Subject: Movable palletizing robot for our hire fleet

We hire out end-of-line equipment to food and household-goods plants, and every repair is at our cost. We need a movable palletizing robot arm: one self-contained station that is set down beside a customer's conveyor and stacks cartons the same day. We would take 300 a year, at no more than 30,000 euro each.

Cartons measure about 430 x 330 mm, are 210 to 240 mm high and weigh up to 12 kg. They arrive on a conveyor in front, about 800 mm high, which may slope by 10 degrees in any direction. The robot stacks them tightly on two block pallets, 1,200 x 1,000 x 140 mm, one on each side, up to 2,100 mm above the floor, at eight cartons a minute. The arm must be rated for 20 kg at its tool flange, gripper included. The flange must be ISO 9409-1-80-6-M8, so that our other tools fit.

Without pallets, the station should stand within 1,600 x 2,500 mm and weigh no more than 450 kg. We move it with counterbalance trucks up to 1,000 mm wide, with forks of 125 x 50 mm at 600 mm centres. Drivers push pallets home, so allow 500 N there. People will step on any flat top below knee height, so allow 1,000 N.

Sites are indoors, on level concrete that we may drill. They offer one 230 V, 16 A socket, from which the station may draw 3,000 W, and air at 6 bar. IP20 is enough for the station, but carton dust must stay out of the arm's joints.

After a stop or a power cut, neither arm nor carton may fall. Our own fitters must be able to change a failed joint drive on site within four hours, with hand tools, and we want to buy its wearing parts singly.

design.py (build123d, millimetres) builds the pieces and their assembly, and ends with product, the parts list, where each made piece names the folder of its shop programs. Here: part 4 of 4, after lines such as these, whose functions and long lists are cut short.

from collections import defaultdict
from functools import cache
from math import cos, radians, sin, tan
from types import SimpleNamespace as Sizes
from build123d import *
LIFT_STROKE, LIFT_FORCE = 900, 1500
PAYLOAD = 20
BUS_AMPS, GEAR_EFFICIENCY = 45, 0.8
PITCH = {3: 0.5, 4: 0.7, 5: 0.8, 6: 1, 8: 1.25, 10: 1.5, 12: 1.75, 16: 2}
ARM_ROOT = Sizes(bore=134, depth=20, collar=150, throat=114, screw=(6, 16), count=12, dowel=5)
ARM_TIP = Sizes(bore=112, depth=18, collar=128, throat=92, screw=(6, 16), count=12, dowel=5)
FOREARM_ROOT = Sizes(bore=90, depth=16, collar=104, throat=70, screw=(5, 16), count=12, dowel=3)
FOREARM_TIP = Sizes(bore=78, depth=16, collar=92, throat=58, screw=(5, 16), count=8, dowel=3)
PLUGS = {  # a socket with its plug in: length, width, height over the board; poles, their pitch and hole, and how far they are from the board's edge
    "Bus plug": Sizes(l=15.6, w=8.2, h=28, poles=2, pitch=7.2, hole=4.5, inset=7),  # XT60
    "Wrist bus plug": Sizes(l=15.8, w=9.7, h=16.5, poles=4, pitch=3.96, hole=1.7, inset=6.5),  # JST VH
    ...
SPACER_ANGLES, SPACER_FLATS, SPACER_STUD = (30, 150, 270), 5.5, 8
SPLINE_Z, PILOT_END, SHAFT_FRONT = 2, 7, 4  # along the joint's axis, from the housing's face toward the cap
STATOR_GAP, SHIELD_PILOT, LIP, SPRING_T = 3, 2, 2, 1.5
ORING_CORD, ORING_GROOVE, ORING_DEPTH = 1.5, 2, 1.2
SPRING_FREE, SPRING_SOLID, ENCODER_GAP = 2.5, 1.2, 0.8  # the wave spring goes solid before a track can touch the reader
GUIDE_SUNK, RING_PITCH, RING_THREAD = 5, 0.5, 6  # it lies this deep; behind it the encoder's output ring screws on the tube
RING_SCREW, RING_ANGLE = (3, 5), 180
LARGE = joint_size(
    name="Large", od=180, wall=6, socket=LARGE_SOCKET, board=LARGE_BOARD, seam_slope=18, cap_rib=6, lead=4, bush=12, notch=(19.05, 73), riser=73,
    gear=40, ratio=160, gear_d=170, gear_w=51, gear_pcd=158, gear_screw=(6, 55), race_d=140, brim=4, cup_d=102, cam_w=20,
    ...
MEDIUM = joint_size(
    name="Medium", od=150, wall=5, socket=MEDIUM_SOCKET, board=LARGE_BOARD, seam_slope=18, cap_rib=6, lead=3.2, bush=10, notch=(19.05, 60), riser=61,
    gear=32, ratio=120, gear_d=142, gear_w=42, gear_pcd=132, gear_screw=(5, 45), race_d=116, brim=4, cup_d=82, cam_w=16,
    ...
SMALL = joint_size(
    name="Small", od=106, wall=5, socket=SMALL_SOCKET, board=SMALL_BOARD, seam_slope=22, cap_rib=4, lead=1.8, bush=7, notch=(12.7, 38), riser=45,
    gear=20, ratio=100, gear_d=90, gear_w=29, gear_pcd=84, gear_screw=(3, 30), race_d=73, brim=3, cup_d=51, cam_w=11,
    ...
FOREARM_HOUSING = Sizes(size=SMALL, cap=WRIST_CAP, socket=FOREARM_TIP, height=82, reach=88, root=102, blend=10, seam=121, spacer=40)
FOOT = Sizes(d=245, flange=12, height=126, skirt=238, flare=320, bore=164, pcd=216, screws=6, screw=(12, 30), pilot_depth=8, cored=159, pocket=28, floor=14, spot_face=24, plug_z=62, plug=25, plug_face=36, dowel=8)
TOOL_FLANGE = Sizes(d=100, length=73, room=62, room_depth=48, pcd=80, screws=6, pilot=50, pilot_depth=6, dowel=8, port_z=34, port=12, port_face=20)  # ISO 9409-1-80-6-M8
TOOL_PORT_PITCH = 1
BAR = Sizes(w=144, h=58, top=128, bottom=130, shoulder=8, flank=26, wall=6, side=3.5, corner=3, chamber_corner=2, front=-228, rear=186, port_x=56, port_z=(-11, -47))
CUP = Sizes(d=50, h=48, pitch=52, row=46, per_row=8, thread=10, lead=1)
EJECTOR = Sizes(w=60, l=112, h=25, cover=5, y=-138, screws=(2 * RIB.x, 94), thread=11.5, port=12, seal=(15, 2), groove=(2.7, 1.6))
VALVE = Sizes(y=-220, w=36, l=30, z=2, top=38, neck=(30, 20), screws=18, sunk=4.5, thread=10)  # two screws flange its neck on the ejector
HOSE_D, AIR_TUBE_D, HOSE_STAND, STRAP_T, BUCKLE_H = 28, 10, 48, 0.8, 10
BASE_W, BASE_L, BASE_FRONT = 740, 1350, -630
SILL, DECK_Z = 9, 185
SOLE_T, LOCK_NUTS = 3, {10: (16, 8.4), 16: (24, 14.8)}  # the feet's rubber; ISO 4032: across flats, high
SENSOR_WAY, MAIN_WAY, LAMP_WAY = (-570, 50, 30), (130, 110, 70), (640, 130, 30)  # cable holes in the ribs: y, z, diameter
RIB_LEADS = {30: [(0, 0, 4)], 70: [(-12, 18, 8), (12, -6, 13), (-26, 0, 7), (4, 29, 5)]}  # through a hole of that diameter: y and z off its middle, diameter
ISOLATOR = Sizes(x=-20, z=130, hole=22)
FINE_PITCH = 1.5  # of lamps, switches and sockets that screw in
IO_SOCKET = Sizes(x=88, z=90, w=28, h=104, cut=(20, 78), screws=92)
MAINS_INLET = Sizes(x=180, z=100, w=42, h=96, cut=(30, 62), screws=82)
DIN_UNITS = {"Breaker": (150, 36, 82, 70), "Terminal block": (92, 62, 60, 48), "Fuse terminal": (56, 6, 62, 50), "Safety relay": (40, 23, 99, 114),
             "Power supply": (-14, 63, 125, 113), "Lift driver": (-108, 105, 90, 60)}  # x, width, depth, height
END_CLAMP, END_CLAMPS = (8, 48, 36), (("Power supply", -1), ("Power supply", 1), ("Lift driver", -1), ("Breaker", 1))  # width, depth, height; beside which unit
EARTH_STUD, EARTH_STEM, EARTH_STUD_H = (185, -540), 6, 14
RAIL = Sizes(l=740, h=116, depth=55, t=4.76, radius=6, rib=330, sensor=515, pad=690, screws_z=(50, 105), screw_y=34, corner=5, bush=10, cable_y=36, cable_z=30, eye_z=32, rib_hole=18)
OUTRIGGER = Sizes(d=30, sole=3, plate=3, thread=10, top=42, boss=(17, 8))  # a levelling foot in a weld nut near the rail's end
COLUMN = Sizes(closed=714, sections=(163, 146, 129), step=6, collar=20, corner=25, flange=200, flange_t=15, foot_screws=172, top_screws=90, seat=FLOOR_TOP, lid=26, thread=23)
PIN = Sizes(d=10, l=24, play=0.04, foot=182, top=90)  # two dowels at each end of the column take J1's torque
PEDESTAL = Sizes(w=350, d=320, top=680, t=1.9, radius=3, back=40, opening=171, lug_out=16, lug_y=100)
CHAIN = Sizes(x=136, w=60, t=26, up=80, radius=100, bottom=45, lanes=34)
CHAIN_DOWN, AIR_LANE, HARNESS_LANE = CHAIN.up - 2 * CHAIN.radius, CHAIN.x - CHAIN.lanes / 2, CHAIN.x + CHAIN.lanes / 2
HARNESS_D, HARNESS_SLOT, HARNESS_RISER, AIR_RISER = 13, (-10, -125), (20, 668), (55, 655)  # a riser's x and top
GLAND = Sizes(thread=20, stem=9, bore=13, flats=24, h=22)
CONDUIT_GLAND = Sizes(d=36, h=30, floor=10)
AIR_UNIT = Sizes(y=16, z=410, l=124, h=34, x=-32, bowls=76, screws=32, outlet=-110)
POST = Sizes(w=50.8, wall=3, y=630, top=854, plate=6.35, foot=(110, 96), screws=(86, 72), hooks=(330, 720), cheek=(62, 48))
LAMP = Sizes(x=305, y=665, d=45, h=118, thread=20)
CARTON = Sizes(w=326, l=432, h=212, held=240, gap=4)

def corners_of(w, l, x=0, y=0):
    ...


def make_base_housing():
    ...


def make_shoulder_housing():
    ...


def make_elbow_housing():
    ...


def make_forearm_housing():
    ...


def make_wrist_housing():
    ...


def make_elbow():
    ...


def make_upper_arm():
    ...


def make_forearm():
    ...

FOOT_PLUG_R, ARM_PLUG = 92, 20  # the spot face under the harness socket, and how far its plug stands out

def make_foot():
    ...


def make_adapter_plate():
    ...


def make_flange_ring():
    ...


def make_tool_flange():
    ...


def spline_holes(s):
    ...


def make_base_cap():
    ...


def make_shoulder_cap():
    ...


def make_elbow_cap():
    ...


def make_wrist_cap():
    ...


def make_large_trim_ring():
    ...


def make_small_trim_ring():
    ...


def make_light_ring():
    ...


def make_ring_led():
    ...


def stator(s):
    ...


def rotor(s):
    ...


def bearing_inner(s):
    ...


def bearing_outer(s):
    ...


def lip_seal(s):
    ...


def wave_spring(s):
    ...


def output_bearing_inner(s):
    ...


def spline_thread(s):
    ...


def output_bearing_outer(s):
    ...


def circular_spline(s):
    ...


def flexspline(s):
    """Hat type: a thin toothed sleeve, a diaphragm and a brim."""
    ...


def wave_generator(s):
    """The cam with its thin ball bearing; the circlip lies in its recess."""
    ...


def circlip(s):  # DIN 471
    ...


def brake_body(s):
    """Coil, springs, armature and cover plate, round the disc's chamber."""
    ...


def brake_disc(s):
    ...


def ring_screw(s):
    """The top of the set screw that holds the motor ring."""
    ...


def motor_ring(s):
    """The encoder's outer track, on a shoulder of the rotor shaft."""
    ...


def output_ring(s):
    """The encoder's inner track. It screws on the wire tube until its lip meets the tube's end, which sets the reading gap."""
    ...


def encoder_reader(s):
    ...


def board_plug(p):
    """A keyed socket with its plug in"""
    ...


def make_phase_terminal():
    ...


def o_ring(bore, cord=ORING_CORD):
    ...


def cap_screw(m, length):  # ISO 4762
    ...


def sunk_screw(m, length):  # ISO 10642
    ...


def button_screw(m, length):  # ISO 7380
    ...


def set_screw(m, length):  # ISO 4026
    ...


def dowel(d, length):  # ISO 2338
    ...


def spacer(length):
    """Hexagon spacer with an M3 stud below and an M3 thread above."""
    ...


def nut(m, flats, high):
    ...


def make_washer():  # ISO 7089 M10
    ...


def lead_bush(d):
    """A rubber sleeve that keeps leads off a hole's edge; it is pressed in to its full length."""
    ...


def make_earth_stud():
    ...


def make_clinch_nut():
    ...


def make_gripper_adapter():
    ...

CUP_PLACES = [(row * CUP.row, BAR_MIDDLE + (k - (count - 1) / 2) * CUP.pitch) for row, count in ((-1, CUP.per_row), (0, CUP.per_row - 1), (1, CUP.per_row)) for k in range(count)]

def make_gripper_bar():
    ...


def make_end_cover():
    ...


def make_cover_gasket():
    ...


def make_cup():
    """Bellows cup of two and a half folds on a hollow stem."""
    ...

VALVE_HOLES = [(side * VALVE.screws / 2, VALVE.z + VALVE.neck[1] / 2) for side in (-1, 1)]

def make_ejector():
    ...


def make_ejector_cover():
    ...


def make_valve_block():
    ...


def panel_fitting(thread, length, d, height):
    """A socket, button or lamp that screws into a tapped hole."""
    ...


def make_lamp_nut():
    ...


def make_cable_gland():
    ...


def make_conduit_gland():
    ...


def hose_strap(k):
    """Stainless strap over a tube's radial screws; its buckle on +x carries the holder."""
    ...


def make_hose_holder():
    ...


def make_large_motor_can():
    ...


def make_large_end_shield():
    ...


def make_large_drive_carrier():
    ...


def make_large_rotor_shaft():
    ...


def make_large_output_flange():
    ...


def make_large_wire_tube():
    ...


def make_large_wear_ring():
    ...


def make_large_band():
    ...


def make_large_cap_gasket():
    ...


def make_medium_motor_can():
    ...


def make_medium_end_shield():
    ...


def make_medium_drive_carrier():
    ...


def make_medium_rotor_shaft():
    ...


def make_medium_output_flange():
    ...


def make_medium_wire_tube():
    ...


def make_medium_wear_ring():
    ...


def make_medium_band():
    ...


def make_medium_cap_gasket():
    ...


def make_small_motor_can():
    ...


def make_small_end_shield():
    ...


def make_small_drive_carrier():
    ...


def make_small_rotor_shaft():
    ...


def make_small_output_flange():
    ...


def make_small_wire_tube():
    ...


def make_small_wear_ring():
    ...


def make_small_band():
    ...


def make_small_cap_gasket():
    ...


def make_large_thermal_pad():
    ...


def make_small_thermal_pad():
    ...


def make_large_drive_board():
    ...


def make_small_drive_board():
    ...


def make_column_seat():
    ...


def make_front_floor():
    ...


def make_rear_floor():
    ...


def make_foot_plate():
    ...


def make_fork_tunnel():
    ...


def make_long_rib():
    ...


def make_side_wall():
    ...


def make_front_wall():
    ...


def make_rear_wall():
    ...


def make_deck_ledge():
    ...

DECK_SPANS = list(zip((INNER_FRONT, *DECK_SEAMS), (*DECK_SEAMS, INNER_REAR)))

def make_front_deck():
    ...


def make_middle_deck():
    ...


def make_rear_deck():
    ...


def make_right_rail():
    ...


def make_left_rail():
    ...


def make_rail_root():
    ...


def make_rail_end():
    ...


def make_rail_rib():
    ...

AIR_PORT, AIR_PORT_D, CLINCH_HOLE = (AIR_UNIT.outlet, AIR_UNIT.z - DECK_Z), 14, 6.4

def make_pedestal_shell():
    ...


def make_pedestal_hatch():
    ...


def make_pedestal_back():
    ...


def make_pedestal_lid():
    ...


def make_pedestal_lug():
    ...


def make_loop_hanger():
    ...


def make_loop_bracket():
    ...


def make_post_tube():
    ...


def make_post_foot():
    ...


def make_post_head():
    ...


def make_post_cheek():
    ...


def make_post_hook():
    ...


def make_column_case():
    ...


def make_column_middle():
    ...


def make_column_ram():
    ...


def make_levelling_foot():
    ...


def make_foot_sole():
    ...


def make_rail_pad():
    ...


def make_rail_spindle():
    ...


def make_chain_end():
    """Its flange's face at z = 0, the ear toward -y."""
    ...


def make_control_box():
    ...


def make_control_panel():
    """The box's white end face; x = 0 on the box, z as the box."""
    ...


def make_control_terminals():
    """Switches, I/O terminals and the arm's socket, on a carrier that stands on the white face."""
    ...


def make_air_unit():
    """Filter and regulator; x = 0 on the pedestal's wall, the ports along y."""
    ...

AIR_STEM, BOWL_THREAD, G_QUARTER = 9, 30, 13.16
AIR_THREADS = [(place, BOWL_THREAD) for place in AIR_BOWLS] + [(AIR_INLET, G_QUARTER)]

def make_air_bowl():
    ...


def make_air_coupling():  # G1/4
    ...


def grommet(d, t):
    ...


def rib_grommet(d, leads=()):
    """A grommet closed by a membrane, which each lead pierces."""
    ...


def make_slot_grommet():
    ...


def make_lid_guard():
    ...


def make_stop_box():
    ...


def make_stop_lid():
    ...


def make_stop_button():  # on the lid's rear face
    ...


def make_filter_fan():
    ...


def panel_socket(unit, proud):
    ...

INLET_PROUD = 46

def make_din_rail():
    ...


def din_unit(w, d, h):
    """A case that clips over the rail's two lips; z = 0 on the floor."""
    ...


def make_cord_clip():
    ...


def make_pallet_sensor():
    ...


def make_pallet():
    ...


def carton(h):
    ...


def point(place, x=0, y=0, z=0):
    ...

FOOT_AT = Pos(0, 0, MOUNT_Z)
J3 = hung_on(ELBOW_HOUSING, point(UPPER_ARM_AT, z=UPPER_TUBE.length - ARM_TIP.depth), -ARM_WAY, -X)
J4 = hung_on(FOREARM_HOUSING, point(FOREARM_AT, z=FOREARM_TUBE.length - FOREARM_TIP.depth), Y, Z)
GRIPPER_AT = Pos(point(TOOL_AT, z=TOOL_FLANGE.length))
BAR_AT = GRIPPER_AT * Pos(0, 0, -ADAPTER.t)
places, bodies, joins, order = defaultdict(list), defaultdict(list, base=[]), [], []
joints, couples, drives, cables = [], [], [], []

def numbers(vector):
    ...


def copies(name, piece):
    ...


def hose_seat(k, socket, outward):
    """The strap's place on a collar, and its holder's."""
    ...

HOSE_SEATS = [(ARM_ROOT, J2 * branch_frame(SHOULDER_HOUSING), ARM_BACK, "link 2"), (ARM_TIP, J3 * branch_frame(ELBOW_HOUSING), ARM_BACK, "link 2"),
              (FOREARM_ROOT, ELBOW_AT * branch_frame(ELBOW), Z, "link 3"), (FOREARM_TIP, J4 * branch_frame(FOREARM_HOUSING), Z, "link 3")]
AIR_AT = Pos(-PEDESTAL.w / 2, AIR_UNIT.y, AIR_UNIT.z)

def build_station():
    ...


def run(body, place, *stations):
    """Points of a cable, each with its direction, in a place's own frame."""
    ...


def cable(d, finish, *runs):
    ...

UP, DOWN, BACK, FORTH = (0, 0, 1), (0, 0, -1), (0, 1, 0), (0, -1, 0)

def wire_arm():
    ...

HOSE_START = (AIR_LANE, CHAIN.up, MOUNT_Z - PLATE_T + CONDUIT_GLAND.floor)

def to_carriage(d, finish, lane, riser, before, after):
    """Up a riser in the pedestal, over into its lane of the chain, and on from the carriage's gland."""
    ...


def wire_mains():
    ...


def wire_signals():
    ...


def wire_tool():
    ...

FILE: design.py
def lay_hose():
    """The conduit has a slack loop behind the base for J1, and one over the elbow. The air tube runs inside it, and on into the valve's port."""
    outlet = point(AIR_AT, AIR_UNIT.x, -AIR_UNIT.l / 2)
    to_carriage(AIR_TUBE_D, "blue plastic", AIR_LANE, AIR_RISER, [tuple(outlet), (outlet.X, AIR_UNIT.outlet, AIR_UNIT.z)], [HOSE_START])
    seats = [hose_seat(k, socket, outward)[1] for k, socket, outward, _ in HOSE_SEATS]
    holders = [run(body, seat, ((0, 0, HOSE_STAND), BACK if n % 2 == 0 else FORTH)) for n, (seat, (*_, body)) in enumerate(zip(seats, HOSE_SEATS))]
    elbow, wrist, valve = J3.position, point(J4, z=FOREARM_HOUSING.height), point(BAR_AT, 0, VALVE.y, VALVE.top + CONDUIT_GLAND.floor)
    x, y, _ = HOSE_START
    course = [run("carriage", Pos(), (HOSE_START, UP)), run("carriage", FOOT_AT, ((x, y, 14), UP), ((x, y + 86, 100), BACK), ((30, 400, 100), (-0.8, 0.6, 0))),
              run("link 1", FOOT_AT, ((-150, 420, 100), (-1, -0.2, 0)), ((-230, 250, 120), (0.15, -1, 0.2))),
              run("link 2", seats[0], ((0, -150, HOSE_STAND), BACK)), holders[0], holders[1],
              run("link 2", Pos(elbow), ((0, 90, 170), (0.9, -0.5, 0.2))), holders[2], holders[3],
              run("link 3", Pos(wrist), ((-15, -90, 106), (-0.3, -1, 0))),
              run("link 6", Pos(valve), ((0, 0, 240), DOWN), ((0, 0, 0), DOWN))]
    cable(HOSE_D, "black plastic", *course)
    cable(AIR_TUBE_D, "blue plastic", *course, run("link 6", BAR_AT, ((0, VALVE.y, VALVE.top - GLAND.stem - 3), DOWN)))


def wire_station():
    wire_mains()
    wire_signals()
    wire_arm()
    wire_tool()
    lay_hose()


# ================================================================ Materials, finishes and what is bought
WHITE, DARK, GREY = "#eceef0 paint", "#4a4c50 paint", "#b4b6ba paint"
STEEL, ALUMINIUM, CASTING = "mild steel S235", "aluminium 6061-T6", "aluminium A356"


def made(material, finish, *names, **words):
    return {name: {"folder": name.lower().replace(" ", "_"), "material": material, "finish": finish, **words} for name in names}


def bought(what, finish, grams=None, *threads, **words):
    return {"bought": what, "finish": finish, **({"grams": grams} if grams else {}), **({"threads": list(threads)} if threads else {}), **words}


def thread(male, d, start, end, pitch=None):
    return {"male": male, "d": d, "pitch": pitch or PITCH[d], "from": numbers(start), "to": numbers(end)}


def tapped(d, points, top, depth):
    return [thread(False, d, (*p[:2], top), (*p[:2], top - depth)) for p in points]


def stem(d, length, pitch=None):
    return thread(True, d, (0, 0, 0), (0, 0, -length), pitch)


def ball_bearing(b, grams):
    what = f"sealed ball bearing {b.bearing_name} C3, {b.seat} x {b.bearing_d} x {b.bearing_w}"
    return {f"Bearing {b.bearing_name} {ring}": bought(what, "steel", round(share * grams, 1)) for ring, share in (("inner", 0.4), ("outer", 0.6))}


def rubber_ring(bore, cord=ORING_CORD):
    return bought(f"ORING {bore}x{cord}", "black rubber", material="rubber NBR")


def joint_pieces(s, grams):
    """grams: gear, motor, brake, one rotor bearing, the wire tube's bearing, encoder."""
    gear, motor, brake, bearing, guide, encoder = grams
    reducer = f"strain wave reducer size {s.gear}, {s.ratio}:1, hat type with crossed roller bearing"
    frameless = f"frameless servo motor {s.stator_d} x {s.stack}, 48 V {s.motor_w} W, {s.motor_nm} N m, {s.kt} N m/A, with thermistor"
    holding = f"spring-applied disc brake 48 V {s.brake_watts} W, {s.brake_nm} N m"
    dual = f"dual absolute ring encoder {s.track_d} mm, 20 bit, 5 V"
    inner_face = SPLINE_Z + s.spline_w
    parts = {
        "wave generator": bought(reducer, "steel", round(0.16 * gear)),
        "flexspline": bought(reducer, "blackened steel", round(0.08 * gear)),
        "circular spline": bought(reducer, "steel", round(0.15 * gear)),
        "crossed roller inner": bought(reducer, "steel", round(0.32 * gear), *tapped(s.spline_screw[0], spline_holes(s), inner_face, -spline_thread(s))),
        "crossed roller outer": bought(reducer, "blackened steel", round(0.29 * gear)),
        "stator": bought(frameless, "copper", round(0.8 * motor)),
        "rotor": bought(frameless, "blackened steel", round(0.2 * motor)),
        "brake": bought(holding, "blackened steel", round(0.94 * brake)),
        "brake disc": bought(holding, "brass", round(0.06 * brake)),
        "motor ring": bought(dual, "steel", round(0.6 * encoder), thread(False, RING_SCREW[0], point(ring_screw(s), z=2), point(ring_screw(s), z=-RING_SCREW[1]))),
        "output ring": bought(dual, "steel", round(0.15 * encoder), thread(False, s.guide.seat, (0, 0, s.tube_end - RING_THREAD), (0, 0, s.tube_end), RING_PITCH)),
        "encoder reader": bought(dual, "green plastic", round(0.25 * encoder)),
        "lip seal": bought(f"rotary shaft seal {s.seat} x {s.seal_d} x {s.seal_w}", "black rubber", material="rubber FKM"),
        "wave spring": bought(f"nested wave spring for a {s.bearing_d} mm bearing, {SPRING_FREE} free, {s.spring_n} N at {SPRING_T}, {SPRING_SOLID} solid", "steel"),
        "O ring": rubber_ring(s.spline_d),
        "circlip": bought(f"circlip DIN 471, {s.hub_flats} x {s.circlip.t}", "blackened steel", material="spring steel", flexible=True),
    }
    return {**{f"{s.name} {part}": words for part, words in parts.items()},
            **ball_bearing(s, bearing), **ball_bearing(s.guide, guide),
            **made(ALUMINIUM, "aluminium", f"{s.name} motor can", f"{s.name} end shield", f"{s.name} drive carrier"),
            **made(ALUMINIUM, "aluminium", f"{s.name} wire tube", threads=[thread(True, s.guide.seat, (0, 0, s.tube_end), (0, 0, s.tube_end - RING_THREAD), RING_PITCH)]),
            **made("aluminium 7075-T6", "aluminium", f"{s.name} output flange"),
            **made("alloy steel 42CrMo4", "steel", f"{s.name} rotor shaft"),
            **made("PTFE", "white plastic", f"{s.name} wear ring"),
            **made("rubber NBR", "#4f6fc4 rubber", f"{s.name} band"),
            **made("foam", "grey rubber", f"{s.name} cap gasket")}  # closed-cell EPDM, adhesive on one side


def standard_parts():
    parts = {}
    for name in places:
        kind, _, size = name.rpartition(" ")
        if standard := {"Cap screw": "ISO4762", "Sunk screw": "ISO10642", "Button screw": "ISO7380", "Set screw": "ISO4026", "Washer": "ISO7089", "Dowel": "ISO2338"}.get(kind):
            parts[name] = {"bought": f"{standard} {size}"}
        elif kind == "Spacer":
            length = int(size.split("x")[1])
            parts[name] = bought(f"hexagon spacer {size}, male and female", "brass", 1 + length // 6, stem(3, SPACER_STUD), *tapped(3, [(0, 0)], length, min(length - 2, 8)))
    return parts

def hose_straps():
    return {f"Hose strap {k.collar}": bought(f"stainless band clamp {k.collar} mm with M5 buckle", "chrome", 40 + k.collar // 3,
                                             thread(False, 5, (k.collar / 2 + BUCKLE_H, 0, 0), (k.collar / 2 + 1.5, 0, 0)), material="stainless steel 304", flexible=True) for k, *_ in HOSE_SEATS}


LIFT = (f"lifting column, a telescopic lead screw actuator, {LIFT_STROKE} mm stroke, {LIFT_FORCE} N, 250 N m moving and 3000 N m standing, "
        "24 V gearmotor with absolute multi-turn encoder, brake and end switches")
CONTROLLER = f"robot control box 230 V 2700 W, 48 V {BUS_AMPS} A and 24 V out, with safety contactors, and a braking shunt on the arm's side of them"
VACUUM = "multi-stage vacuum ejector with silencer, and a non-return valve with blow-off and vacuum switch led in on the cups' side of it, 300 l/min at 6 bar"
LEVELLER, OUTRIGGER_FOOT = "levelling foot M16 x 82, 64 mm pad with rubber sole", "levelling foot M10 x 36, 30 mm pad with rubber sole"
SOCKET_NAMES = {"Bus plug": "XT60 socket with plug, 60 A", "Wrist bus plug": "JST VH socket with plug, 4 poles, 10 A", "Wrist motor plug": "MR30 socket with plug, 3 poles, 15 A",
                "Signal plug": "JST XH socket with plug, 6 poles, 3 A", **{name: f"JST PH socket with plug, {p.poles} poles, 2 A" for name, p in PLUGS.items() if p.pitch == 2},
                "CAN terminator": "JST XH socket with a 120 ohm plug, 6 poles"}
AIR_PITCH = {BOWL_THREAD: 1.5, G_QUARTER: 1.337}
STOP = "emergency stop box, two normally closed contacts, 24 V"

if __name__ == "__main__":
    build_station()
    wire_station()
    assembly = Compound(children=[
        *copies("Column seat", make_column_seat()),  # Column seat
        *copies("Fork tunnel", make_fork_tunnel()),  # Fork tunnel
        *copies("Front floor", make_front_floor()),  # Front floor
        *copies("Rear floor", make_rear_floor()),  # Rear floor
        *copies("Long rib", make_long_rib()),  # Long rib
        *copies("Front wall", make_front_wall()),  # Front wall
        *copies("Rear wall", make_rear_wall()),  # Rear wall
        *copies("Side wall", make_side_wall()),  # Side wall
        *copies("Foot plate", make_foot_plate()),  # Foot plate
        *copies("Deck ledge", make_deck_ledge()),  # Deck ledge
        *copies("Levelling foot", make_levelling_foot()),  # Levelling foot
        *copies("Lock nut", nut(16, *LOCK_NUTS[16])),  # Lock nut
        *copies("Foot sole", make_foot_sole()),  # Foot sole
        *copies("Lead bush 10", lead_bush(MEDIUM.bush)),  # Lead bush 10
        *copies("Rib grommet 30", rib_grommet(SENSOR_WAY[2], RIB_LEADS[30])),  # Rib grommet 30
        *copies("Rib grommet 70", rib_grommet(MAIN_WAY[2], RIB_LEADS[70])),  # Rib grommet 70
        *copies("Rib plug", rib_grommet(MAIN_WAY[2])),  # Rib plug
        *copies("Filter fan", make_filter_fan()),  # Filter fan
        *copies("Signal socket", panel_socket(IO_SOCKET, 18)),  # Signal socket
        *copies("Mains inlet", panel_socket(MAINS_INLET, INLET_PROUD)),  # Mains inlet
        *copies("Isolator", panel_fitting(ISOLATOR.hole, 36, 28, 12)),  # Isolator
        *copies("DIN rail", make_din_rail()),  # DIN rail
        *copies("Earth stud", make_earth_stud()),  # Earth stud
        *copies("Cord clip", make_cord_clip()),  # Cord clip
        *copies("End clamp", din_unit(*END_CLAMP)),  # End clamp
        *copies("Breaker", din_unit(*DIN_UNITS["Breaker"][1:])),  # Breaker
        *copies("Terminal block", din_unit(*DIN_UNITS["Terminal block"][1:])),  # Terminal block
        *copies("Fuse terminal", din_unit(*DIN_UNITS["Fuse terminal"][1:])),  # Fuse terminal
        *copies("Safety relay", din_unit(*DIN_UNITS["Safety relay"][1:])),  # Safety relay
        *copies("Power supply", din_unit(*DIN_UNITS["Power supply"][1:])),  # Power supply
        *copies("Lift driver", din_unit(*DIN_UNITS["Lift driver"][1:])),  # Lift driver
        *copies("Column case", make_column_case()),  # Column case
        *copies("Column middle", make_column_middle()),  # Column middle
        *copies("Column ram", make_column_ram()),  # Column ram
        *copies("Front deck", make_front_deck()),  # Front deck
        *copies("Middle deck", make_middle_deck()),  # Middle deck
        *copies("Slot grommet", make_slot_grommet()),  # Slot grommet
        *copies("Rear deck", make_rear_deck()),  # Rear deck
        *copies("Signal lamp", panel_fitting(LAMP.thread, 14, LAMP.d, LAMP.h)),  # Signal lamp
        *copies("Lamp nut", make_lamp_nut()),  # Lamp nut
        *copies("Pedestal shell", make_pedestal_shell()),  # Pedestal shell
        *copies("Loop hanger", make_loop_hanger()),  # Loop hanger
        *copies("Pedestal back", make_pedestal_back()),  # Pedestal back
        *copies("Pedestal lid", make_pedestal_lid()),  # Pedestal lid
        *copies("Pedestal lug", make_pedestal_lug()),  # Pedestal lug
        *copies("Clinch nut", make_clinch_nut()),  # Clinch nut
        *copies("Lid guard", make_lid_guard()),  # Lid guard
        *copies("Chain end", make_chain_end()),  # Chain end
        *copies("Pedestal hatch", make_pedestal_hatch()),  # Pedestal hatch
        *copies("Cable gland", make_cable_gland()),  # Cable gland
        *copies("Grommet", grommet(AIR_PORT_D, PEDESTAL.t)),  # Grommet
        *copies("Air unit", make_air_unit()),  # Air unit
        *copies("Air bowl", make_air_bowl()),  # Air bowl
        *copies("Air coupling", make_air_coupling()),  # Air coupling
        *copies("Control box", make_control_box()),  # Control box
        *copies("Control panel", make_control_panel()),  # Control panel
        *copies("Control terminals", make_control_terminals()),  # Control terminals
        *copies("Post foot", make_post_foot()),  # Post foot
        *copies("Post tube", make_post_tube()),  # Post tube
        *copies("Post head", make_post_head()),  # Post head
        *copies("Post cheek", make_post_cheek()),  # Post cheek
        *copies("Post hook", make_post_hook()),  # Post hook
        *copies("Stop box", make_stop_box()),  # Stop box
        *copies("Stop lid", make_stop_lid()),  # Stop lid
        *copies("Stop button", make_stop_button()),  # Stop button
        *copies("Adapter plate", make_adapter_plate()),  # Adapter plate
        *copies("Loop bracket", make_loop_bracket()),  # Loop bracket
        *copies("Conduit gland", make_conduit_gland()),  # Conduit gland
        *copies("Left rail", make_left_rail()),  # Left rail
        *copies("Rail root", make_rail_root()),  # Rail root
        *copies("Rail rib", make_rail_rib()),  # Rail rib
        *copies("Rail end", make_rail_end()),  # Rail end
        *copies("Rail pad", make_rail_pad()),  # Rail pad
        *copies("Rail spindle", make_rail_spindle()),  # Rail spindle
        *copies("Rail boss", nut(OUTRIGGER.thread, *OUTRIGGER.boss)),  # Rail boss
        *copies("Rail lock nut", nut(10, *LOCK_NUTS[10])),  # Rail lock nut
        *copies("Pallet sensor", make_pallet_sensor()),  # Pallet sensor
        *copies("Right rail", make_right_rail()),  # Right rail
        *copies("Large rotor shaft", make_large_rotor_shaft()),  # Large rotor shaft
        *copies("Large rotor", rotor(LARGE)),  # Large rotor
        *copies("Bearing 6909 inner", bearing_inner(LARGE)),  # Bearing 6909 inner
        *copies("Bearing 6909 outer", bearing_outer(LARGE)),  # Bearing 6909 outer
        *copies("Large motor can", make_large_motor_can()),  # Large motor can
        *copies("Large lip seal", lip_seal(LARGE)),  # Large lip seal
        *copies("Lead bush 12", lead_bush(LARGE.bush)),  # Lead bush 12
        *copies("Large stator", stator(LARGE)),  # Large stator
        *copies("Large wave spring", wave_spring(LARGE)),  # Large wave spring
        *copies("Large end shield", make_large_end_shield()),  # Large end shield
        *copies("Large brake", brake_body(LARGE)),  # Large brake
        *copies("Large brake disc", brake_disc(LARGE)),  # Large brake disc
        *copies("Large motor ring", motor_ring(LARGE)),  # Large motor ring
        *copies("Large output flange", make_large_output_flange()),  # Large output flange
        *copies("Large wire tube", make_large_wire_tube()),  # Large wire tube
        *copies("Large O ring", o_ring(LARGE.spline_d)),  # Large O ring
        *copies("Base housing", make_base_housing()),  # Base housing
        *copies("Large wave generator", wave_generator(LARGE)),  # Large wave generator
        *copies("Large circlip", circlip(LARGE)),  # Large circlip
        *copies("Large flexspline", flexspline(LARGE)),  # Large flexspline
        *copies("Large crossed roller outer", output_bearing_outer(LARGE)),  # Large crossed roller outer
        *copies("Large crossed roller inner", output_bearing_inner(LARGE)),  # Large crossed roller inner
        *copies("Large circular spline", circular_spline(LARGE)),  # Large circular spline
        *copies("Large wear ring", make_large_wear_ring()),  # Large wear ring
        *copies("Bearing 6706 inner", bearing_inner(LARGE.guide)),  # Bearing 6706 inner
        *copies("Bearing 6706 outer", bearing_outer(LARGE.guide)),  # Bearing 6706 outer
        *copies("Large output ring", output_ring(LARGE)),  # Large output ring
        *copies("Large drive carrier", make_large_drive_carrier()),  # Large drive carrier
        *copies("Large encoder reader", encoder_reader(LARGE)),  # Large encoder reader
        *copies("Large thermal pad", make_large_thermal_pad()),  # Large thermal pad
        *copies("Large drive board", make_large_drive_board()),  # Large drive board
        *copies("Shoulder housing", make_shoulder_housing()),  # Shoulder housing
        *copies("Medium rotor shaft", make_medium_rotor_shaft()),  # Medium rotor shaft
        *copies("Medium rotor", rotor(MEDIUM)),  # Medium rotor
        *copies("Bearing 6907 inner", bearing_inner(MEDIUM)),  # Bearing 6907 inner
        *copies("Bearing 6907 outer", bearing_outer(MEDIUM)),  # Bearing 6907 outer
        *copies("Medium motor can", make_medium_motor_can()),  # Medium motor can
        *copies("Medium lip seal", lip_seal(MEDIUM)),  # Medium lip seal
        *copies("Medium stator", stator(MEDIUM)),  # Medium stator
        *copies("Medium wave spring", wave_spring(MEDIUM)),  # Medium wave spring
        *copies("Medium end shield", make_medium_end_shield()),  # Medium end shield
        *copies("Medium brake", brake_body(MEDIUM)),  # Medium brake
        *copies("Medium brake disc", brake_disc(MEDIUM)),  # Medium brake disc
        *copies("Medium motor ring", motor_ring(MEDIUM)),  # Medium motor ring
        *copies("Medium output flange", make_medium_output_flange()),  # Medium output flange
        *copies("Medium wire tube", make_medium_wire_tube()),  # Medium wire tube
        *copies("Medium O ring", o_ring(MEDIUM.spline_d)),  # Medium O ring
        *copies("Elbow housing", make_elbow_housing()),  # Elbow housing
        *copies("Medium wave generator", wave_generator(MEDIUM)),  # Medium wave generator
        *copies("Medium circlip", circlip(MEDIUM)),  # Medium circlip
        *copies("Medium flexspline", flexspline(MEDIUM)),  # Medium flexspline
        *copies("Medium crossed roller outer", output_bearing_outer(MEDIUM)),  # Medium crossed roller outer
        *copies("Medium crossed roller inner", output_bearing_inner(MEDIUM)),  # Medium crossed roller inner
        *copies("Medium circular spline", circular_spline(MEDIUM)),  # Medium circular spline
        *copies("Medium wear ring", make_medium_wear_ring()),  # Medium wear ring
        *copies("Bearing 6704 inner", bearing_inner(MEDIUM.guide)),  # Bearing 6704 inner
        *copies("Bearing 6704 outer", bearing_outer(MEDIUM.guide)),  # Bearing 6704 outer
        *copies("Medium output ring", output_ring(MEDIUM)),  # Medium output ring
        *copies("Medium drive carrier", make_medium_drive_carrier()),  # Medium drive carrier
        *copies("Medium encoder reader", encoder_reader(MEDIUM)),  # Medium encoder reader
        *copies("Small rotor shaft", make_small_rotor_shaft()),  # Small rotor shaft
        *copies("Small rotor", rotor(SMALL)),  # Small rotor
        *copies("Bearing 6805 inner", bearing_inner(SMALL)),  # Bearing 6805 inner
        *copies("Bearing 6805 outer", bearing_outer(SMALL)),  # Bearing 6805 outer
        *copies("Small motor can", make_small_motor_can()),  # Small motor can
        *copies("Small lip seal", lip_seal(SMALL)),  # Small lip seal
        *copies("Lead bush 7", lead_bush(SMALL.bush)),  # Lead bush 7
        *copies("Small stator", stator(SMALL)),  # Small stator
        *copies("Small wave spring", wave_spring(SMALL)),  # Small wave spring
        *copies("Small end shield", make_small_end_shield()),  # Small end shield
        *copies("Small brake", brake_body(SMALL)),  # Small brake
        *copies("Small brake disc", brake_disc(SMALL)),  # Small brake disc
        *copies("Small motor ring", motor_ring(SMALL)),  # Small motor ring
        *copies("Small output flange", make_small_output_flange()),  # Small output flange
        *copies("Small wire tube", make_small_wire_tube()),  # Small wire tube
        *copies("Small O ring", o_ring(SMALL.spline_d)),  # Small O ring
        *copies("Forearm housing", make_forearm_housing()),  # Forearm housing
        *copies("Small wave generator", wave_generator(SMALL)),  # Small wave generator
        *copies("Small circlip", circlip(SMALL)),  # Small circlip
        *copies("Small flexspline", flexspline(SMALL)),  # Small flexspline
        *copies("Small crossed roller outer", output_bearing_outer(SMALL)),  # Small crossed roller outer
        *copies("Small crossed roller inner", output_bearing_inner(SMALL)),  # Small crossed roller inner
        *copies("Small circular spline", circular_spline(SMALL)),  # Small circular spline
        *copies("Small wear ring", make_small_wear_ring()),  # Small wear ring
        *copies("Bearing 6701 inner", bearing_inner(SMALL.guide)),  # Bearing 6701 inner
        *copies("Bearing 6701 outer", bearing_outer(SMALL.guide)),  # Bearing 6701 outer
        *copies("Small output ring", output_ring(SMALL)),  # Small output ring
        *copies("Small drive carrier", make_small_drive_carrier()),  # Small drive carrier
        *copies("Small encoder reader", encoder_reader(SMALL)),  # Small encoder reader
        *copies("Small thermal pad", make_small_thermal_pad()),  # Small thermal pad
        *copies("Small drive board", make_small_drive_board()),  # Small drive board
        *copies("Bus plug", board_plug(PLUGS["Bus plug"])),  # Bus plug
        *copies("Wrist bus plug", board_plug(PLUGS["Wrist bus plug"])),  # Wrist bus plug
        *copies("Wrist motor plug", board_plug(PLUGS["Wrist motor plug"])),  # Wrist motor plug
        *copies("Signal plug", board_plug(PLUGS["Signal plug"])),  # Signal plug
        *copies("Encoder plug", board_plug(PLUGS["Encoder plug"])),  # Encoder plug
        *copies("Tool plug", board_plug(PLUGS["Tool plug"])),  # Tool plug
        *copies("Thermistor plug", board_plug(PLUGS["Thermistor plug"])),  # Thermistor plug
        *copies("Brake plug", board_plug(PLUGS["Brake plug"])),  # Brake plug
        *copies("CAN terminator", board_plug(PLUGS["Signal plug"])),  # CAN terminator
        *copies("Phase terminal", make_phase_terminal()),  # Phase terminal
        *copies("Wrist housing", make_wrist_housing()),  # Wrist housing
        *copies("Upper arm", make_upper_arm()),  # Upper arm
        *copies("Seam ring 134", o_ring(ARM_ROOT.bore)),  # Seam ring 134
        *copies("Seam ring 112", o_ring(ARM_TIP.bore)),  # Seam ring 112
        *copies("Forearm", make_forearm()),  # Forearm
        *copies("Seam ring 90", o_ring(FOREARM_ROOT.bore)),  # Seam ring 90
        *copies("Seam ring 78", o_ring(FOREARM_TIP.bore)),  # Seam ring 78
        *copies("Gripper bar", make_gripper_bar()),  # Gripper bar
        *copies("Cover gasket", make_cover_gasket()),  # Cover gasket
        *copies("End cover", make_end_cover()),  # End cover
        *copies("Suction cup", make_cup()),  # Suction cup
        *copies("Valve block", make_valve_block()),  # Valve block
        *copies("Ejector seal", o_ring(*EJECTOR.seal)),  # Ejector seal
        *copies("Ejector", make_ejector()),  # Ejector
        *copies("Ejector cover", make_ejector_cover()),  # Ejector cover
        *copies("Tool flange", make_tool_flange()),  # Tool flange
        *copies("Tool socket", panel_fitting(TOOL_FLANGE.port, 18, 16, 10)),  # Tool socket
        *copies("Teach button", panel_fitting(TOOL_FLANGE.port, 18, 18, 4)),  # Teach button
        *copies("Flange ring", make_flange_ring()),  # Flange ring
        *copies("Foot", make_foot()),  # Foot
        *copies("Arm socket", panel_fitting(FOOT.plug, 16, 32, ARM_PLUG)),  # Arm socket
        *copies("Elbow", make_elbow()),  # Elbow
        *copies("Large cap gasket", make_large_cap_gasket()),  # Large cap gasket
        *copies("Base cap", make_base_cap()),  # Base cap
        *copies("Large trim ring", make_large_trim_ring()),  # Large trim ring
        *copies("Large band", make_large_band()),  # Large band
        *copies("Shoulder cap", make_shoulder_cap()),  # Shoulder cap
        *copies("Medium cap gasket", make_medium_cap_gasket()),  # Medium cap gasket
        *copies("Elbow cap", make_elbow_cap()),  # Elbow cap
        *copies("Medium band", make_medium_band()),  # Medium band
        *copies("Small cap gasket", make_small_cap_gasket()),  # Small cap gasket
        *copies("Wrist cap", make_wrist_cap()),  # Wrist cap
        *copies("Small trim ring", make_small_trim_ring()),  # Small trim ring
        *copies("Small band", make_small_band()),  # Small band
        *copies("Ring LED", make_ring_led()),  # Ring LED
        *copies("Light ring", make_light_ring()),  # Light ring
        *copies("Gripper adapter", make_gripper_adapter()),  # Gripper adapter
        *copies("Hose strap 150", hose_strap(ARM_ROOT)),  # Hose strap 150
        *copies("Hose holder", make_hose_holder()),  # Hose holder
        *copies("Hose strap 128", hose_strap(ARM_TIP)),  # Hose strap 128
        *copies("Hose strap 104", hose_strap(FOREARM_ROOT)),  # Hose strap 104
        *copies("Hose strap 92", hose_strap(FOREARM_TIP)),  # Hose strap 92
        *copies("Pallet", make_pallet()),  # Pallet
        *copies("Carton", carton(CARTON.h)),  # Carton
        *copies("Held carton", carton(CARTON.held)),  # Held carton
        *copies("Button screw M4x8", button_screw(4, 8)),  # Button screw M4x8
        *copies("Button screw M4x10", button_screw(4, 10)),  # Button screw M4x10
        *copies("Button screw M4x12", button_screw(4, 12)),  # Button screw M4x12
        *copies("Button screw M4x16", button_screw(4, 16)),  # Button screw M4x16
        *copies("Button screw M5x8", button_screw(5, 8)),  # Button screw M5x8
        *copies("Button screw M6x10", button_screw(6, 10)),  # Button screw M6x10
        *copies("Button screw M6x12", button_screw(6, 12)),  # Button screw M6x12
        *copies("Button screw M6x14", button_screw(6, 14)),  # Button screw M6x14
        *copies("Button screw M6x16", button_screw(6, 16)),  # Button screw M6x16
        *copies("Cap screw M3x6", cap_screw(3, 6)),  # Cap screw M3x6
        *copies("Cap screw M3x8", cap_screw(3, 8)),  # Cap screw M3x8
        *copies("Cap screw M3x12", cap_screw(3, 12)),  # Cap screw M3x12
        *copies("Cap screw M3x20", cap_screw(3, 20)),  # Cap screw M3x20
        *copies("Cap screw M3x30", cap_screw(3, 30)),  # Cap screw M3x30
        *copies("Cap screw M4x16", cap_screw(4, 16)),  # Cap screw M4x16
        *copies("Cap screw M4x30", cap_screw(4, 30)),  # Cap screw M4x30
        *copies("Cap screw M4x35", cap_screw(4, 35)),  # Cap screw M4x35
        *copies("Cap screw M4x40", cap_screw(4, 40)),  # Cap screw M4x40
        *copies("Cap screw M4x45", cap_screw(4, 45)),  # Cap screw M4x45
        *copies("Cap screw M5x12", cap_screw(5, 12)),  # Cap screw M5x12
        *copies("Cap screw M5x20", cap_screw(5, 20)),  # Cap screw M5x20
        *copies("Cap screw M5x30", cap_screw(5, 30)),  # Cap screw M5x30
        *copies("Cap screw M5x45", cap_screw(5, 45)),  # Cap screw M5x45
        *copies("Cap screw M6x25", cap_screw(6, 25)),  # Cap screw M6x25
        *copies("Cap screw M6x35", cap_screw(6, 35)),  # Cap screw M6x35
        *copies("Cap screw M6x55", cap_screw(6, 55)),  # Cap screw M6x55
        *copies("Cap screw M8x16", cap_screw(8, 16)),  # Cap screw M8x16
        *copies("Cap screw M8x20", cap_screw(8, 20)),  # Cap screw M8x20
        *copies("Cap screw M10x30", cap_screw(10, 30)),  # Cap screw M10x30
        *copies("Cap screw M10x45", cap_screw(10, 45)),  # Cap screw M10x45
        *copies("Washer M10", make_washer()),  # Washer M10
        *copies("Cap screw M12x30", cap_screw(12, 30)),  # Cap screw M12x30
        *copies("Dowel 3x10", dowel(3, 10)),  # Dowel 3x10
        *copies("Dowel 5x10", dowel(5, 10)),  # Dowel 5x10
        *copies("Dowel 8x16", dowel(8, 16)),  # Dowel 8x16
        *copies("Dowel 10x24", dowel(PIN.d, PIN.l)),  # Dowel 10x24
        *copies("Set screw M3x5", set_screw(*RING_SCREW)),  # Set screw M3x5
        *copies("Spacer M3x20", spacer(20)),  # Spacer M3x20
        *copies("Spacer M3x30", spacer(30)),  # Spacer M3x30
        *copies("Spacer M3x40", spacer(40)),  # Spacer M3x40
        *copies("Sunk screw M4x14", sunk_screw(4, 14)),  # Sunk screw M4x14
        *copies("Sunk screw M5x16", sunk_screw(5, 16)),  # Sunk screw M5x16
        *copies("Sunk screw M6x16", sunk_screw(6, 16)),  # Sunk screw M6x16
        *copies("Sunk screw M6x20", sunk_screw(6, 20)),  # Sunk screw M6x20
    ])

    product = {
        "name": "Carton palletizer: six-axis 20 kg arm on a lift column",
        "yearly": 300,
        "pieces": {
            **made(STEEL, DARK, "Column seat", "Fork tunnel", "Front floor", "Rear floor", "Long rib", "Front wall", "Rear wall", "Side wall", "Foot plate", "Deck ledge",
                   "Front deck", "Middle deck", "Rear deck", "Left rail", "Right rail", "Rail root", "Rail rib", "Rail end"),
            **made(STEEL, "#2c2d30 paint", "Post foot", "Post tube", "Post head", "Post cheek", "Post hook"),
            **made("steel DC01", GREY, "Pedestal shell", "Pedestal back", "Pedestal lid", "Pedestal hatch"),
            **made(STEEL, GREY, "Pedestal lug", "Loop hanger", "Loop bracket"),
            # The castings are heat treated to T6 before they are machined
            **made(CASTING, WHITE, "Foot", "Base housing", "Shoulder housing", "Elbow housing", "Forearm housing", "Wrist housing", "Elbow", "Upper arm", "Forearm"),
            **made("ABS", "#fafafa plastic", "Base cap", "Shoulder cap", "Elbow cap", "Wrist cap", "Large trim ring", "Small trim ring"),
            **made("silicone", "#8fd3f0 rubber", "Flange ring"),
            **made("acrylic", "#a8d8ec plastic", "Light ring"),
            **made(ALUMINIUM, "aluminium", "Adapter plate", "Tool flange", "Gripper adapter"),
            **made("aluminium 6063-T6", "aluminium", "Gripper bar"),
            **made(ALUMINIUM, "#6db4e4 paint", "End cover"),
            **made("rubber NBR", "black rubber", "Cover gasket"),
            **made("FR4", "green plastic", "Large drive board", "Small drive board"),
            # The pads are glass-fibre reinforced, filled silicone of 1.8 W/m K that insulates 4 kV
            **made("silicone", "#d98a94 rubber", "Large thermal pad", "Small thermal pad"),
            **{name: bought(what, "white plastic", material="PA6") for name, what in SOCKET_NAMES.items()},
            "Phase terminal": bought("board terminal M4, 85 A, with screw and upright ring lug", "brass", 8),
            **joint_pieces(LARGE, (5100, 1900, 1400, 130, 7, 120)),
            **joint_pieces(MEDIUM, (2940, 900, 900, 75, 5, 100)),
            **joint_pieces(SMALL, (810, 300, 280, 22, 3, 45)),
            **standard_parts(),
            **hose_straps(),
            "Hose holder": bought("snap-in holder for 28 mm corrugated conduit", "black plastic", 45, material="PA6"),
            "Column case": bought(LIFT, "aluminium", 17000),
            "Column middle": bought(LIFT, "aluminium", 8500),
            "Column ram": bought(LIFT, "aluminium", 7500, *tapped(10, corners_of(COLUMN.top_screws, COLUMN.top_screws), COLUMN.closed, COLUMN.thread)),
            "Control box": bought(CONTROLLER, GREY, 15000),
            "Control panel": bought(CONTROLLER, "white paint", 500),
            "Control terminals": bought(CONTROLLER, "black plastic", 500),
            "Air unit": bought("filter regulator G1/4 with gauge, 0.5 to 8 bar", "black plastic", 550,
                               *[thread(False, d, place.position, point(place, z=-AIR_STEM - 2), AIR_PITCH[d]) for place, d in AIR_THREADS]),
            "Air bowl": bought("filter bowl with drain, 10 bar", "white plastic", 30, stem(BOWL_THREAD, AIR_STEM, AIR_PITCH[BOWL_THREAD]), material="PC"),
            "Air coupling": bought("hand slide valve with coupling plug, G1/4", "#3aa0d8 plastic", 30, stem(G_QUARTER, AIR_STEM, AIR_PITCH[G_QUARTER])),
            "Stop box": bought(STOP, "dark grey plastic", 90),
            "Stop lid": bought(STOP, "#e0c61a plastic", 60),
            "Stop button": bought(STOP, "red plastic", 30),
            "Signal lamp": bought("LED signal lamp 24 V 3 W, three colours, with buzzer", "white plastic", 110, stem(LAMP.thread, 14, FINE_PITCH)),
            "Pallet sensor": bought("photoelectric proximity sensor 24 V 0.5 W", "black plastic", 40),
            "Filter fan": bought("filter fan 24 V 3 W, 92 mm cut-out", "#4a4c50 plastic", 280),
            "Signal socket": bought("panel socket, 24 poles, 24 V signals", "black plastic", 90),
            "Mains inlet": bought("heavy-duty mains inlet with plug, 250 V 16 A", "black plastic", 220),
            "Isolator": bought("key isolator switch 250 V 20 A", "steel", 80, stem(ISOLATOR.hole, 12, FINE_PITCH)),
            "DIN rail": bought("DIN rail 35 x 7.5, EN 60715", "zinc steel", 130),
            "Breaker": bought("circuit breaker, two poles, 230 V 16 A", "white plastic", 240, material="PA6"),
            "Terminal block": bought("two-level terminal block for DIN rail, 24 ways with earth ways and a partition, 24 A", "grey plastic", 160, material="PA6"),
            "Fuse terminal": bought("fuse terminal 24 V with 2 A fuse, 5 x 20", "black plastic", 20, material="PA6"),
            "Safety relay": bought("safety relay 24 V, two channels, PL d, with instant and 0.5 s delayed contacts", "yellow plastic", 200, material="PA6"),
            "Power supply": bought("power supply 230 V to 24 V 20 A, 480 W", "aluminium", 1500, material="PA6"),
            "Lift driver": bought("servo driver 24 V 20 A with encoder input, brake output and safe torque off", "black plastic", 450, material="PA6"),
            "End clamp": bought("screw end clamp for DIN rail", "grey plastic", 12, material="PA6"),
            "Levelling foot": bought(LEVELLER, "zinc steel", 370, thread(True, 16, (0, 0, 30), (0, 0, 112))),
            "Foot sole": bought(LEVELLER, "black rubber", 12, material="rubber NBR"),
            "Rail spindle": bought(OUTRIGGER_FOOT, "blackened steel", 36, thread(True, OUTRIGGER.thread, (0, 0, OUTRIGGER.sole + OUTRIGGER.plate), (0, 0, OUTRIGGER.top))),
            "Rail pad": bought(OUTRIGGER_FOOT, "black rubber", 3, material="rubber NBR"),
            "Rail boss": bought("weld nut M10, DIN 929", DARK, 10, *tapped(OUTRIGGER.thread, [(0, 0)], OUTRIGGER.boss[1], OUTRIGGER.boss[1]), material=STEEL),
            "Rail lock nut": {"bought": "ISO4032 M10", "finish": "blackened steel"},
            "Chain end": bought(f"end bracket with strain relief comb, for an energy chain {CHAIN.w} x {CHAIN.t} with divider, radius {CHAIN.radius}", "black plastic", 30, material="PA6"),
            "Lid guard": bought("edge guard for 2 mm sheet", "black rubber", material="rubber EPDM"),
            "Earth stud": bought("earth stud M6 with toothed washer, lug and nut", "brass", 12, stem(6, EARTH_STEM)),
            "Grommet": bought(f"grommet for a {AIR_PORT_D} mm hole", "black rubber", material="rubber EPDM"),
            **{f"Rib grommet {d}": bought(f"membrane grommet for a {d} mm hole in 8 mm plate", "black rubber", material="rubber EPDM") for *_, d in (SENSOR_WAY, MAIN_WAY)},
            "Rib plug": bought(f"blind grommet for a {MAIN_WAY[2]} mm hole in 8 mm plate", "black rubber", material="rubber EPDM"),
            "Slot grommet": bought("oval grommet for a 90 x 40 mm slot", "black rubber", material="rubber EPDM"),
            "Cord clip": bought("P-clip for 8 mm cable, M6 hole", "black plastic", 2, material="PA6"),
            "Cable gland": bought("cable gland M20 x 1.5, clamps 7 to 13 mm", "black plastic", 10, stem(GLAND.thread, GLAND.stem, FINE_PITCH), material="PA6"),
            "Conduit gland": bought("gland M20 x 1.5 for 28 mm conduit, with strain relief", "black plastic", 22, stem(GLAND.thread, GLAND.stem, FINE_PITCH), material="PA6"),
            "Lamp nut": bought("panel nut M20 x 1.5", "brass", 12, thread(False, LAMP.thread, (0, 0, 0), (0, 0, 6), FINE_PITCH)),
            "Ring LED": bought("blue LED 5 mm with resistor and leads, 48 V 0.3 W", "clear", 1),
            **{f"Seam ring {k.bore}": rubber_ring(k.bore) for k, *_ in HOSE_SEATS},
            "Ejector seal": rubber_ring(*EJECTOR.seal),
            **{f"Lead bush {s.bush}": bought(f"sleeve grommet for a {s.bush} mm hole", "black rubber", material="rubber EPDM") for s in (LARGE, MEDIUM, SMALL)},
            "Lock nut": {"bought": "ISO4032 M16"},
            "Clinch nut": {"bought": "CLINCH M5"},
            "Arm socket": bought(f"circular socket with plug, 48 V {BUS_AMPS} A on two contacts a pole, and six signals", "black plastic", 90, stem(FOOT.plug, 16, FINE_PITCH)),
            "Tool socket": bought("M8 eight-pole tool socket with plug, 24 V 2 A", "steel", 15, stem(TOOL_FLANGE.port, 18, TOOL_PORT_PITCH)),
            "Teach button": bought("push button 24 V with light ring", "steel", 12, stem(TOOL_FLANGE.port, 18, TOOL_PORT_PITCH)),
            "Suction cup": bought("bellows suction cup 50 mm with M10 stem and flow valve", "#1f7a4d rubber", 28, thread(True, CUP.thread, (0, 0, 0), (0, 0, BAR.wall), CUP.lead), material="rubber NR"),
            "Ejector": bought(VACUUM, "aluminium", 345, *[thread(False, 4, (x, -EJECTOR.l / 2, z), (x, VALVE.thread - EJECTOR.l / 2, z)) for x, z in VALVE_HOLES]),
            "Ejector cover": bought(VACUUM, "black plastic", 35),
            "Valve block": bought("normally open valve 24 V 2 W with timed blow-off, vacuum switch and flange seal", "aluminium", 90,
                                  thread(False, GLAND.thread, (0, 0, VALVE.top), (0, 0, VALVE.top - GLAND.stem - 3), FINE_PITCH)),
            "Pallet": bought("wooden pallet 1200 x 1000", "#e2c9a0 paint", 22000, material="pine", prop=True),
            "Carton": bought("carton", "#bfae8c paint", 600, material="card", prop=True),
            "Held carton": bought("carton, tall", "#bfae8c paint", 700, material="card", prop=True),
        },
        "beside": ["Pallet-1", "Pallet-2"],
        "bodies": bodies,
        "joins": joins,
        "joints": joints,
        "couples": couples,
        # Rated and peak are the gears' limits for average and for starting torque; at 80% efficiency the peaks take 48, 33 and 9 A.
        # Full speed is 3,220, 3,025 and 3,030 rpm at the motors, where they generate 46 V at most: under the bus, with no weakened field.
        # With 20 kg, J2 bears 570 N m over the farthest carton, and a cubic mean of 480 over a pallet; J3 bears 276 as a mean.
        # At full stretch, beyond the pallets, they bear 740 and 335 N m: over the limit for the average and under peak, so for short times only.
        # The brakes hold 1,449, 665 and 101 N m, twice the load at full stretch and under the gears' momentary limits of 1,530, 892 and 191.
        # The column is moved only with the arm drawn in: 1,100 N of weight and 240 N of friction from 250 N m on its guides.
        "drives": drives,
        "tools": [{"on": "Tool flange-1", "at": numbers(GRIPPER_AT.position), "payload_kg": PAYLOAD}],
        "carries": [{"on": ["Tool flange-1"], "newtons": 10 * PAYLOAD}],
        # 230 V 16 A: mains inlet > isolator > breaker > terminal block > control box and power supply; 3 x 1.5 mm2, earth leads to studs on the floor and under two decks.
        # 48 V motor bus, held to 45 A by the controller: control box (safety contactors, braking shunt) > energy chain > arm socket > J1, J2 and J3 in a chain,
        #   in 6 mm2 cores and XT60 plugs; from J3's 15 A fuse on to J4, J5 and J6, in two 1 mm2 cores a pole. It feeds only the bridges, and each board clamps it.
        # Beside it six signal cores, each fused in the control box: CAN high and low, 24 V 2 A for the tool, and 48 V lines for logic (1 A), gate drivers (1 A) and brakes (2 A).
        #   Each board: three half bridges > stator (three leads), its thermistor (white), a brake output > brake (two), 5 V and data > both encoder tracks (grey).
        #   J6's board gives the 24 V to the tool socket, and from there the valve, its vacuum switch and the teach button; a 120 ohm plug in its free socket ends the CAN bus.
        #   J1's brake output also lights the ring's LED, which shows that the drives are on.
        #   The cores are threaded through each joint before their plugs' housings go on, and twist a turn each way; braided cores are drawn as one cable
        # 24 V 20 A: power supply > lift driver > the column's gearmotor, brake and end switches (orange) and its absolute encoder (grey); > 2 A fuse > fan and safety relay.
        #   Pallet sensors, signal socket and the lift's commands and position > terminal block > control box I/O; the two lamps > control box outputs.
        # Stop: button (two channels) > safety relay. Its instant contacts have the drives brake all axes; after 0.5 s the delayed ones take the lift driver's torque off
        #   and open the control box's contactors in the motor bus, the gate line and the brake line. No motor can feed those lines, so all brakes fall in.
        #   The vacuum valve is open without current, so the carton stays on the cups.
        # Air 6 bar: coupling > filter regulator > energy chain > hose along the arm > valve > ejector > the bar's chamber > cups: 1,150 N at -0.4 bar.
        #   The ranges are the arm's own. The hose's loop follows J1 for its whole turn each way; over the wrist it follows the palletizing moves, half a turn each way.
        "cables": cables,
        "order": order,
        "show": [
            {"move": {"J2": 14, "J3": 4, "J5": -18}, "seconds": 0.7},
            {"move": {"J2": -34, "J3": 34, "J5": 0}, "seconds": 0.9},
            {"move": {"lift": 500}, "seconds": 1.3},
            {"move": {"J1": 90, "J4": 60, "J6": -150}, "seconds": 1.3},
            {"move": {"J4": 0, "J6": -90}, "seconds": 0.6},
            {"move": {"lift": 0}, "seconds": 1.2},
            {"move": {"J2": 3, "J3": 26, "J5": -29}, "seconds": 0.8},
            {"move": {"J2": 0, "J3": 0, "J5": 0}, "seconds": 0.6},
            {"move": {"J1": 0, "J6": 0}, "seconds": 1},
        ],
        "spec": {
            "grams": 379000,
            "volts": 230,
            "watts": 3000,
            "ip": 20,
            "loads": [{"on": "Right rail-1", "newtons": 500, "way": [0, -1, 0], "at": [BASE_W / 2 + RAIL.pad, BASE_FRONT + RAIL.depth, 70]},
                      {"on": "Post head-1", "newtons": 300, "way": [0, -1, 0], "at": [0, POST.y, POST.top]},
                      {"on": "Front deck-1", "newtons": 1000, "way": [0, 0, -1], "at": [0, sum(DECK_SPANS[0]) / 2, DECK_Z]},
                      {"joint": "J2", "newton_metres": LARGE.peak}, {"joint": "J3", "newton_metres": MEDIUM.peak}],
            "mates": [["Tool flange-1", f"PCD {TOOL_FLANGE.pcd}"]],
            # The 0.8 bar is below the room's pressure, not above it
            "flows": [{"of": "air", "bar": 0.8, "bore": 5, "in": numbers(point(BAR_AT, *CUP_PLACES[0], -BAR.h - 5)), "out": numbers(point(BAR_AT, 0, EJECTOR.y, 5))}],
        },
    }
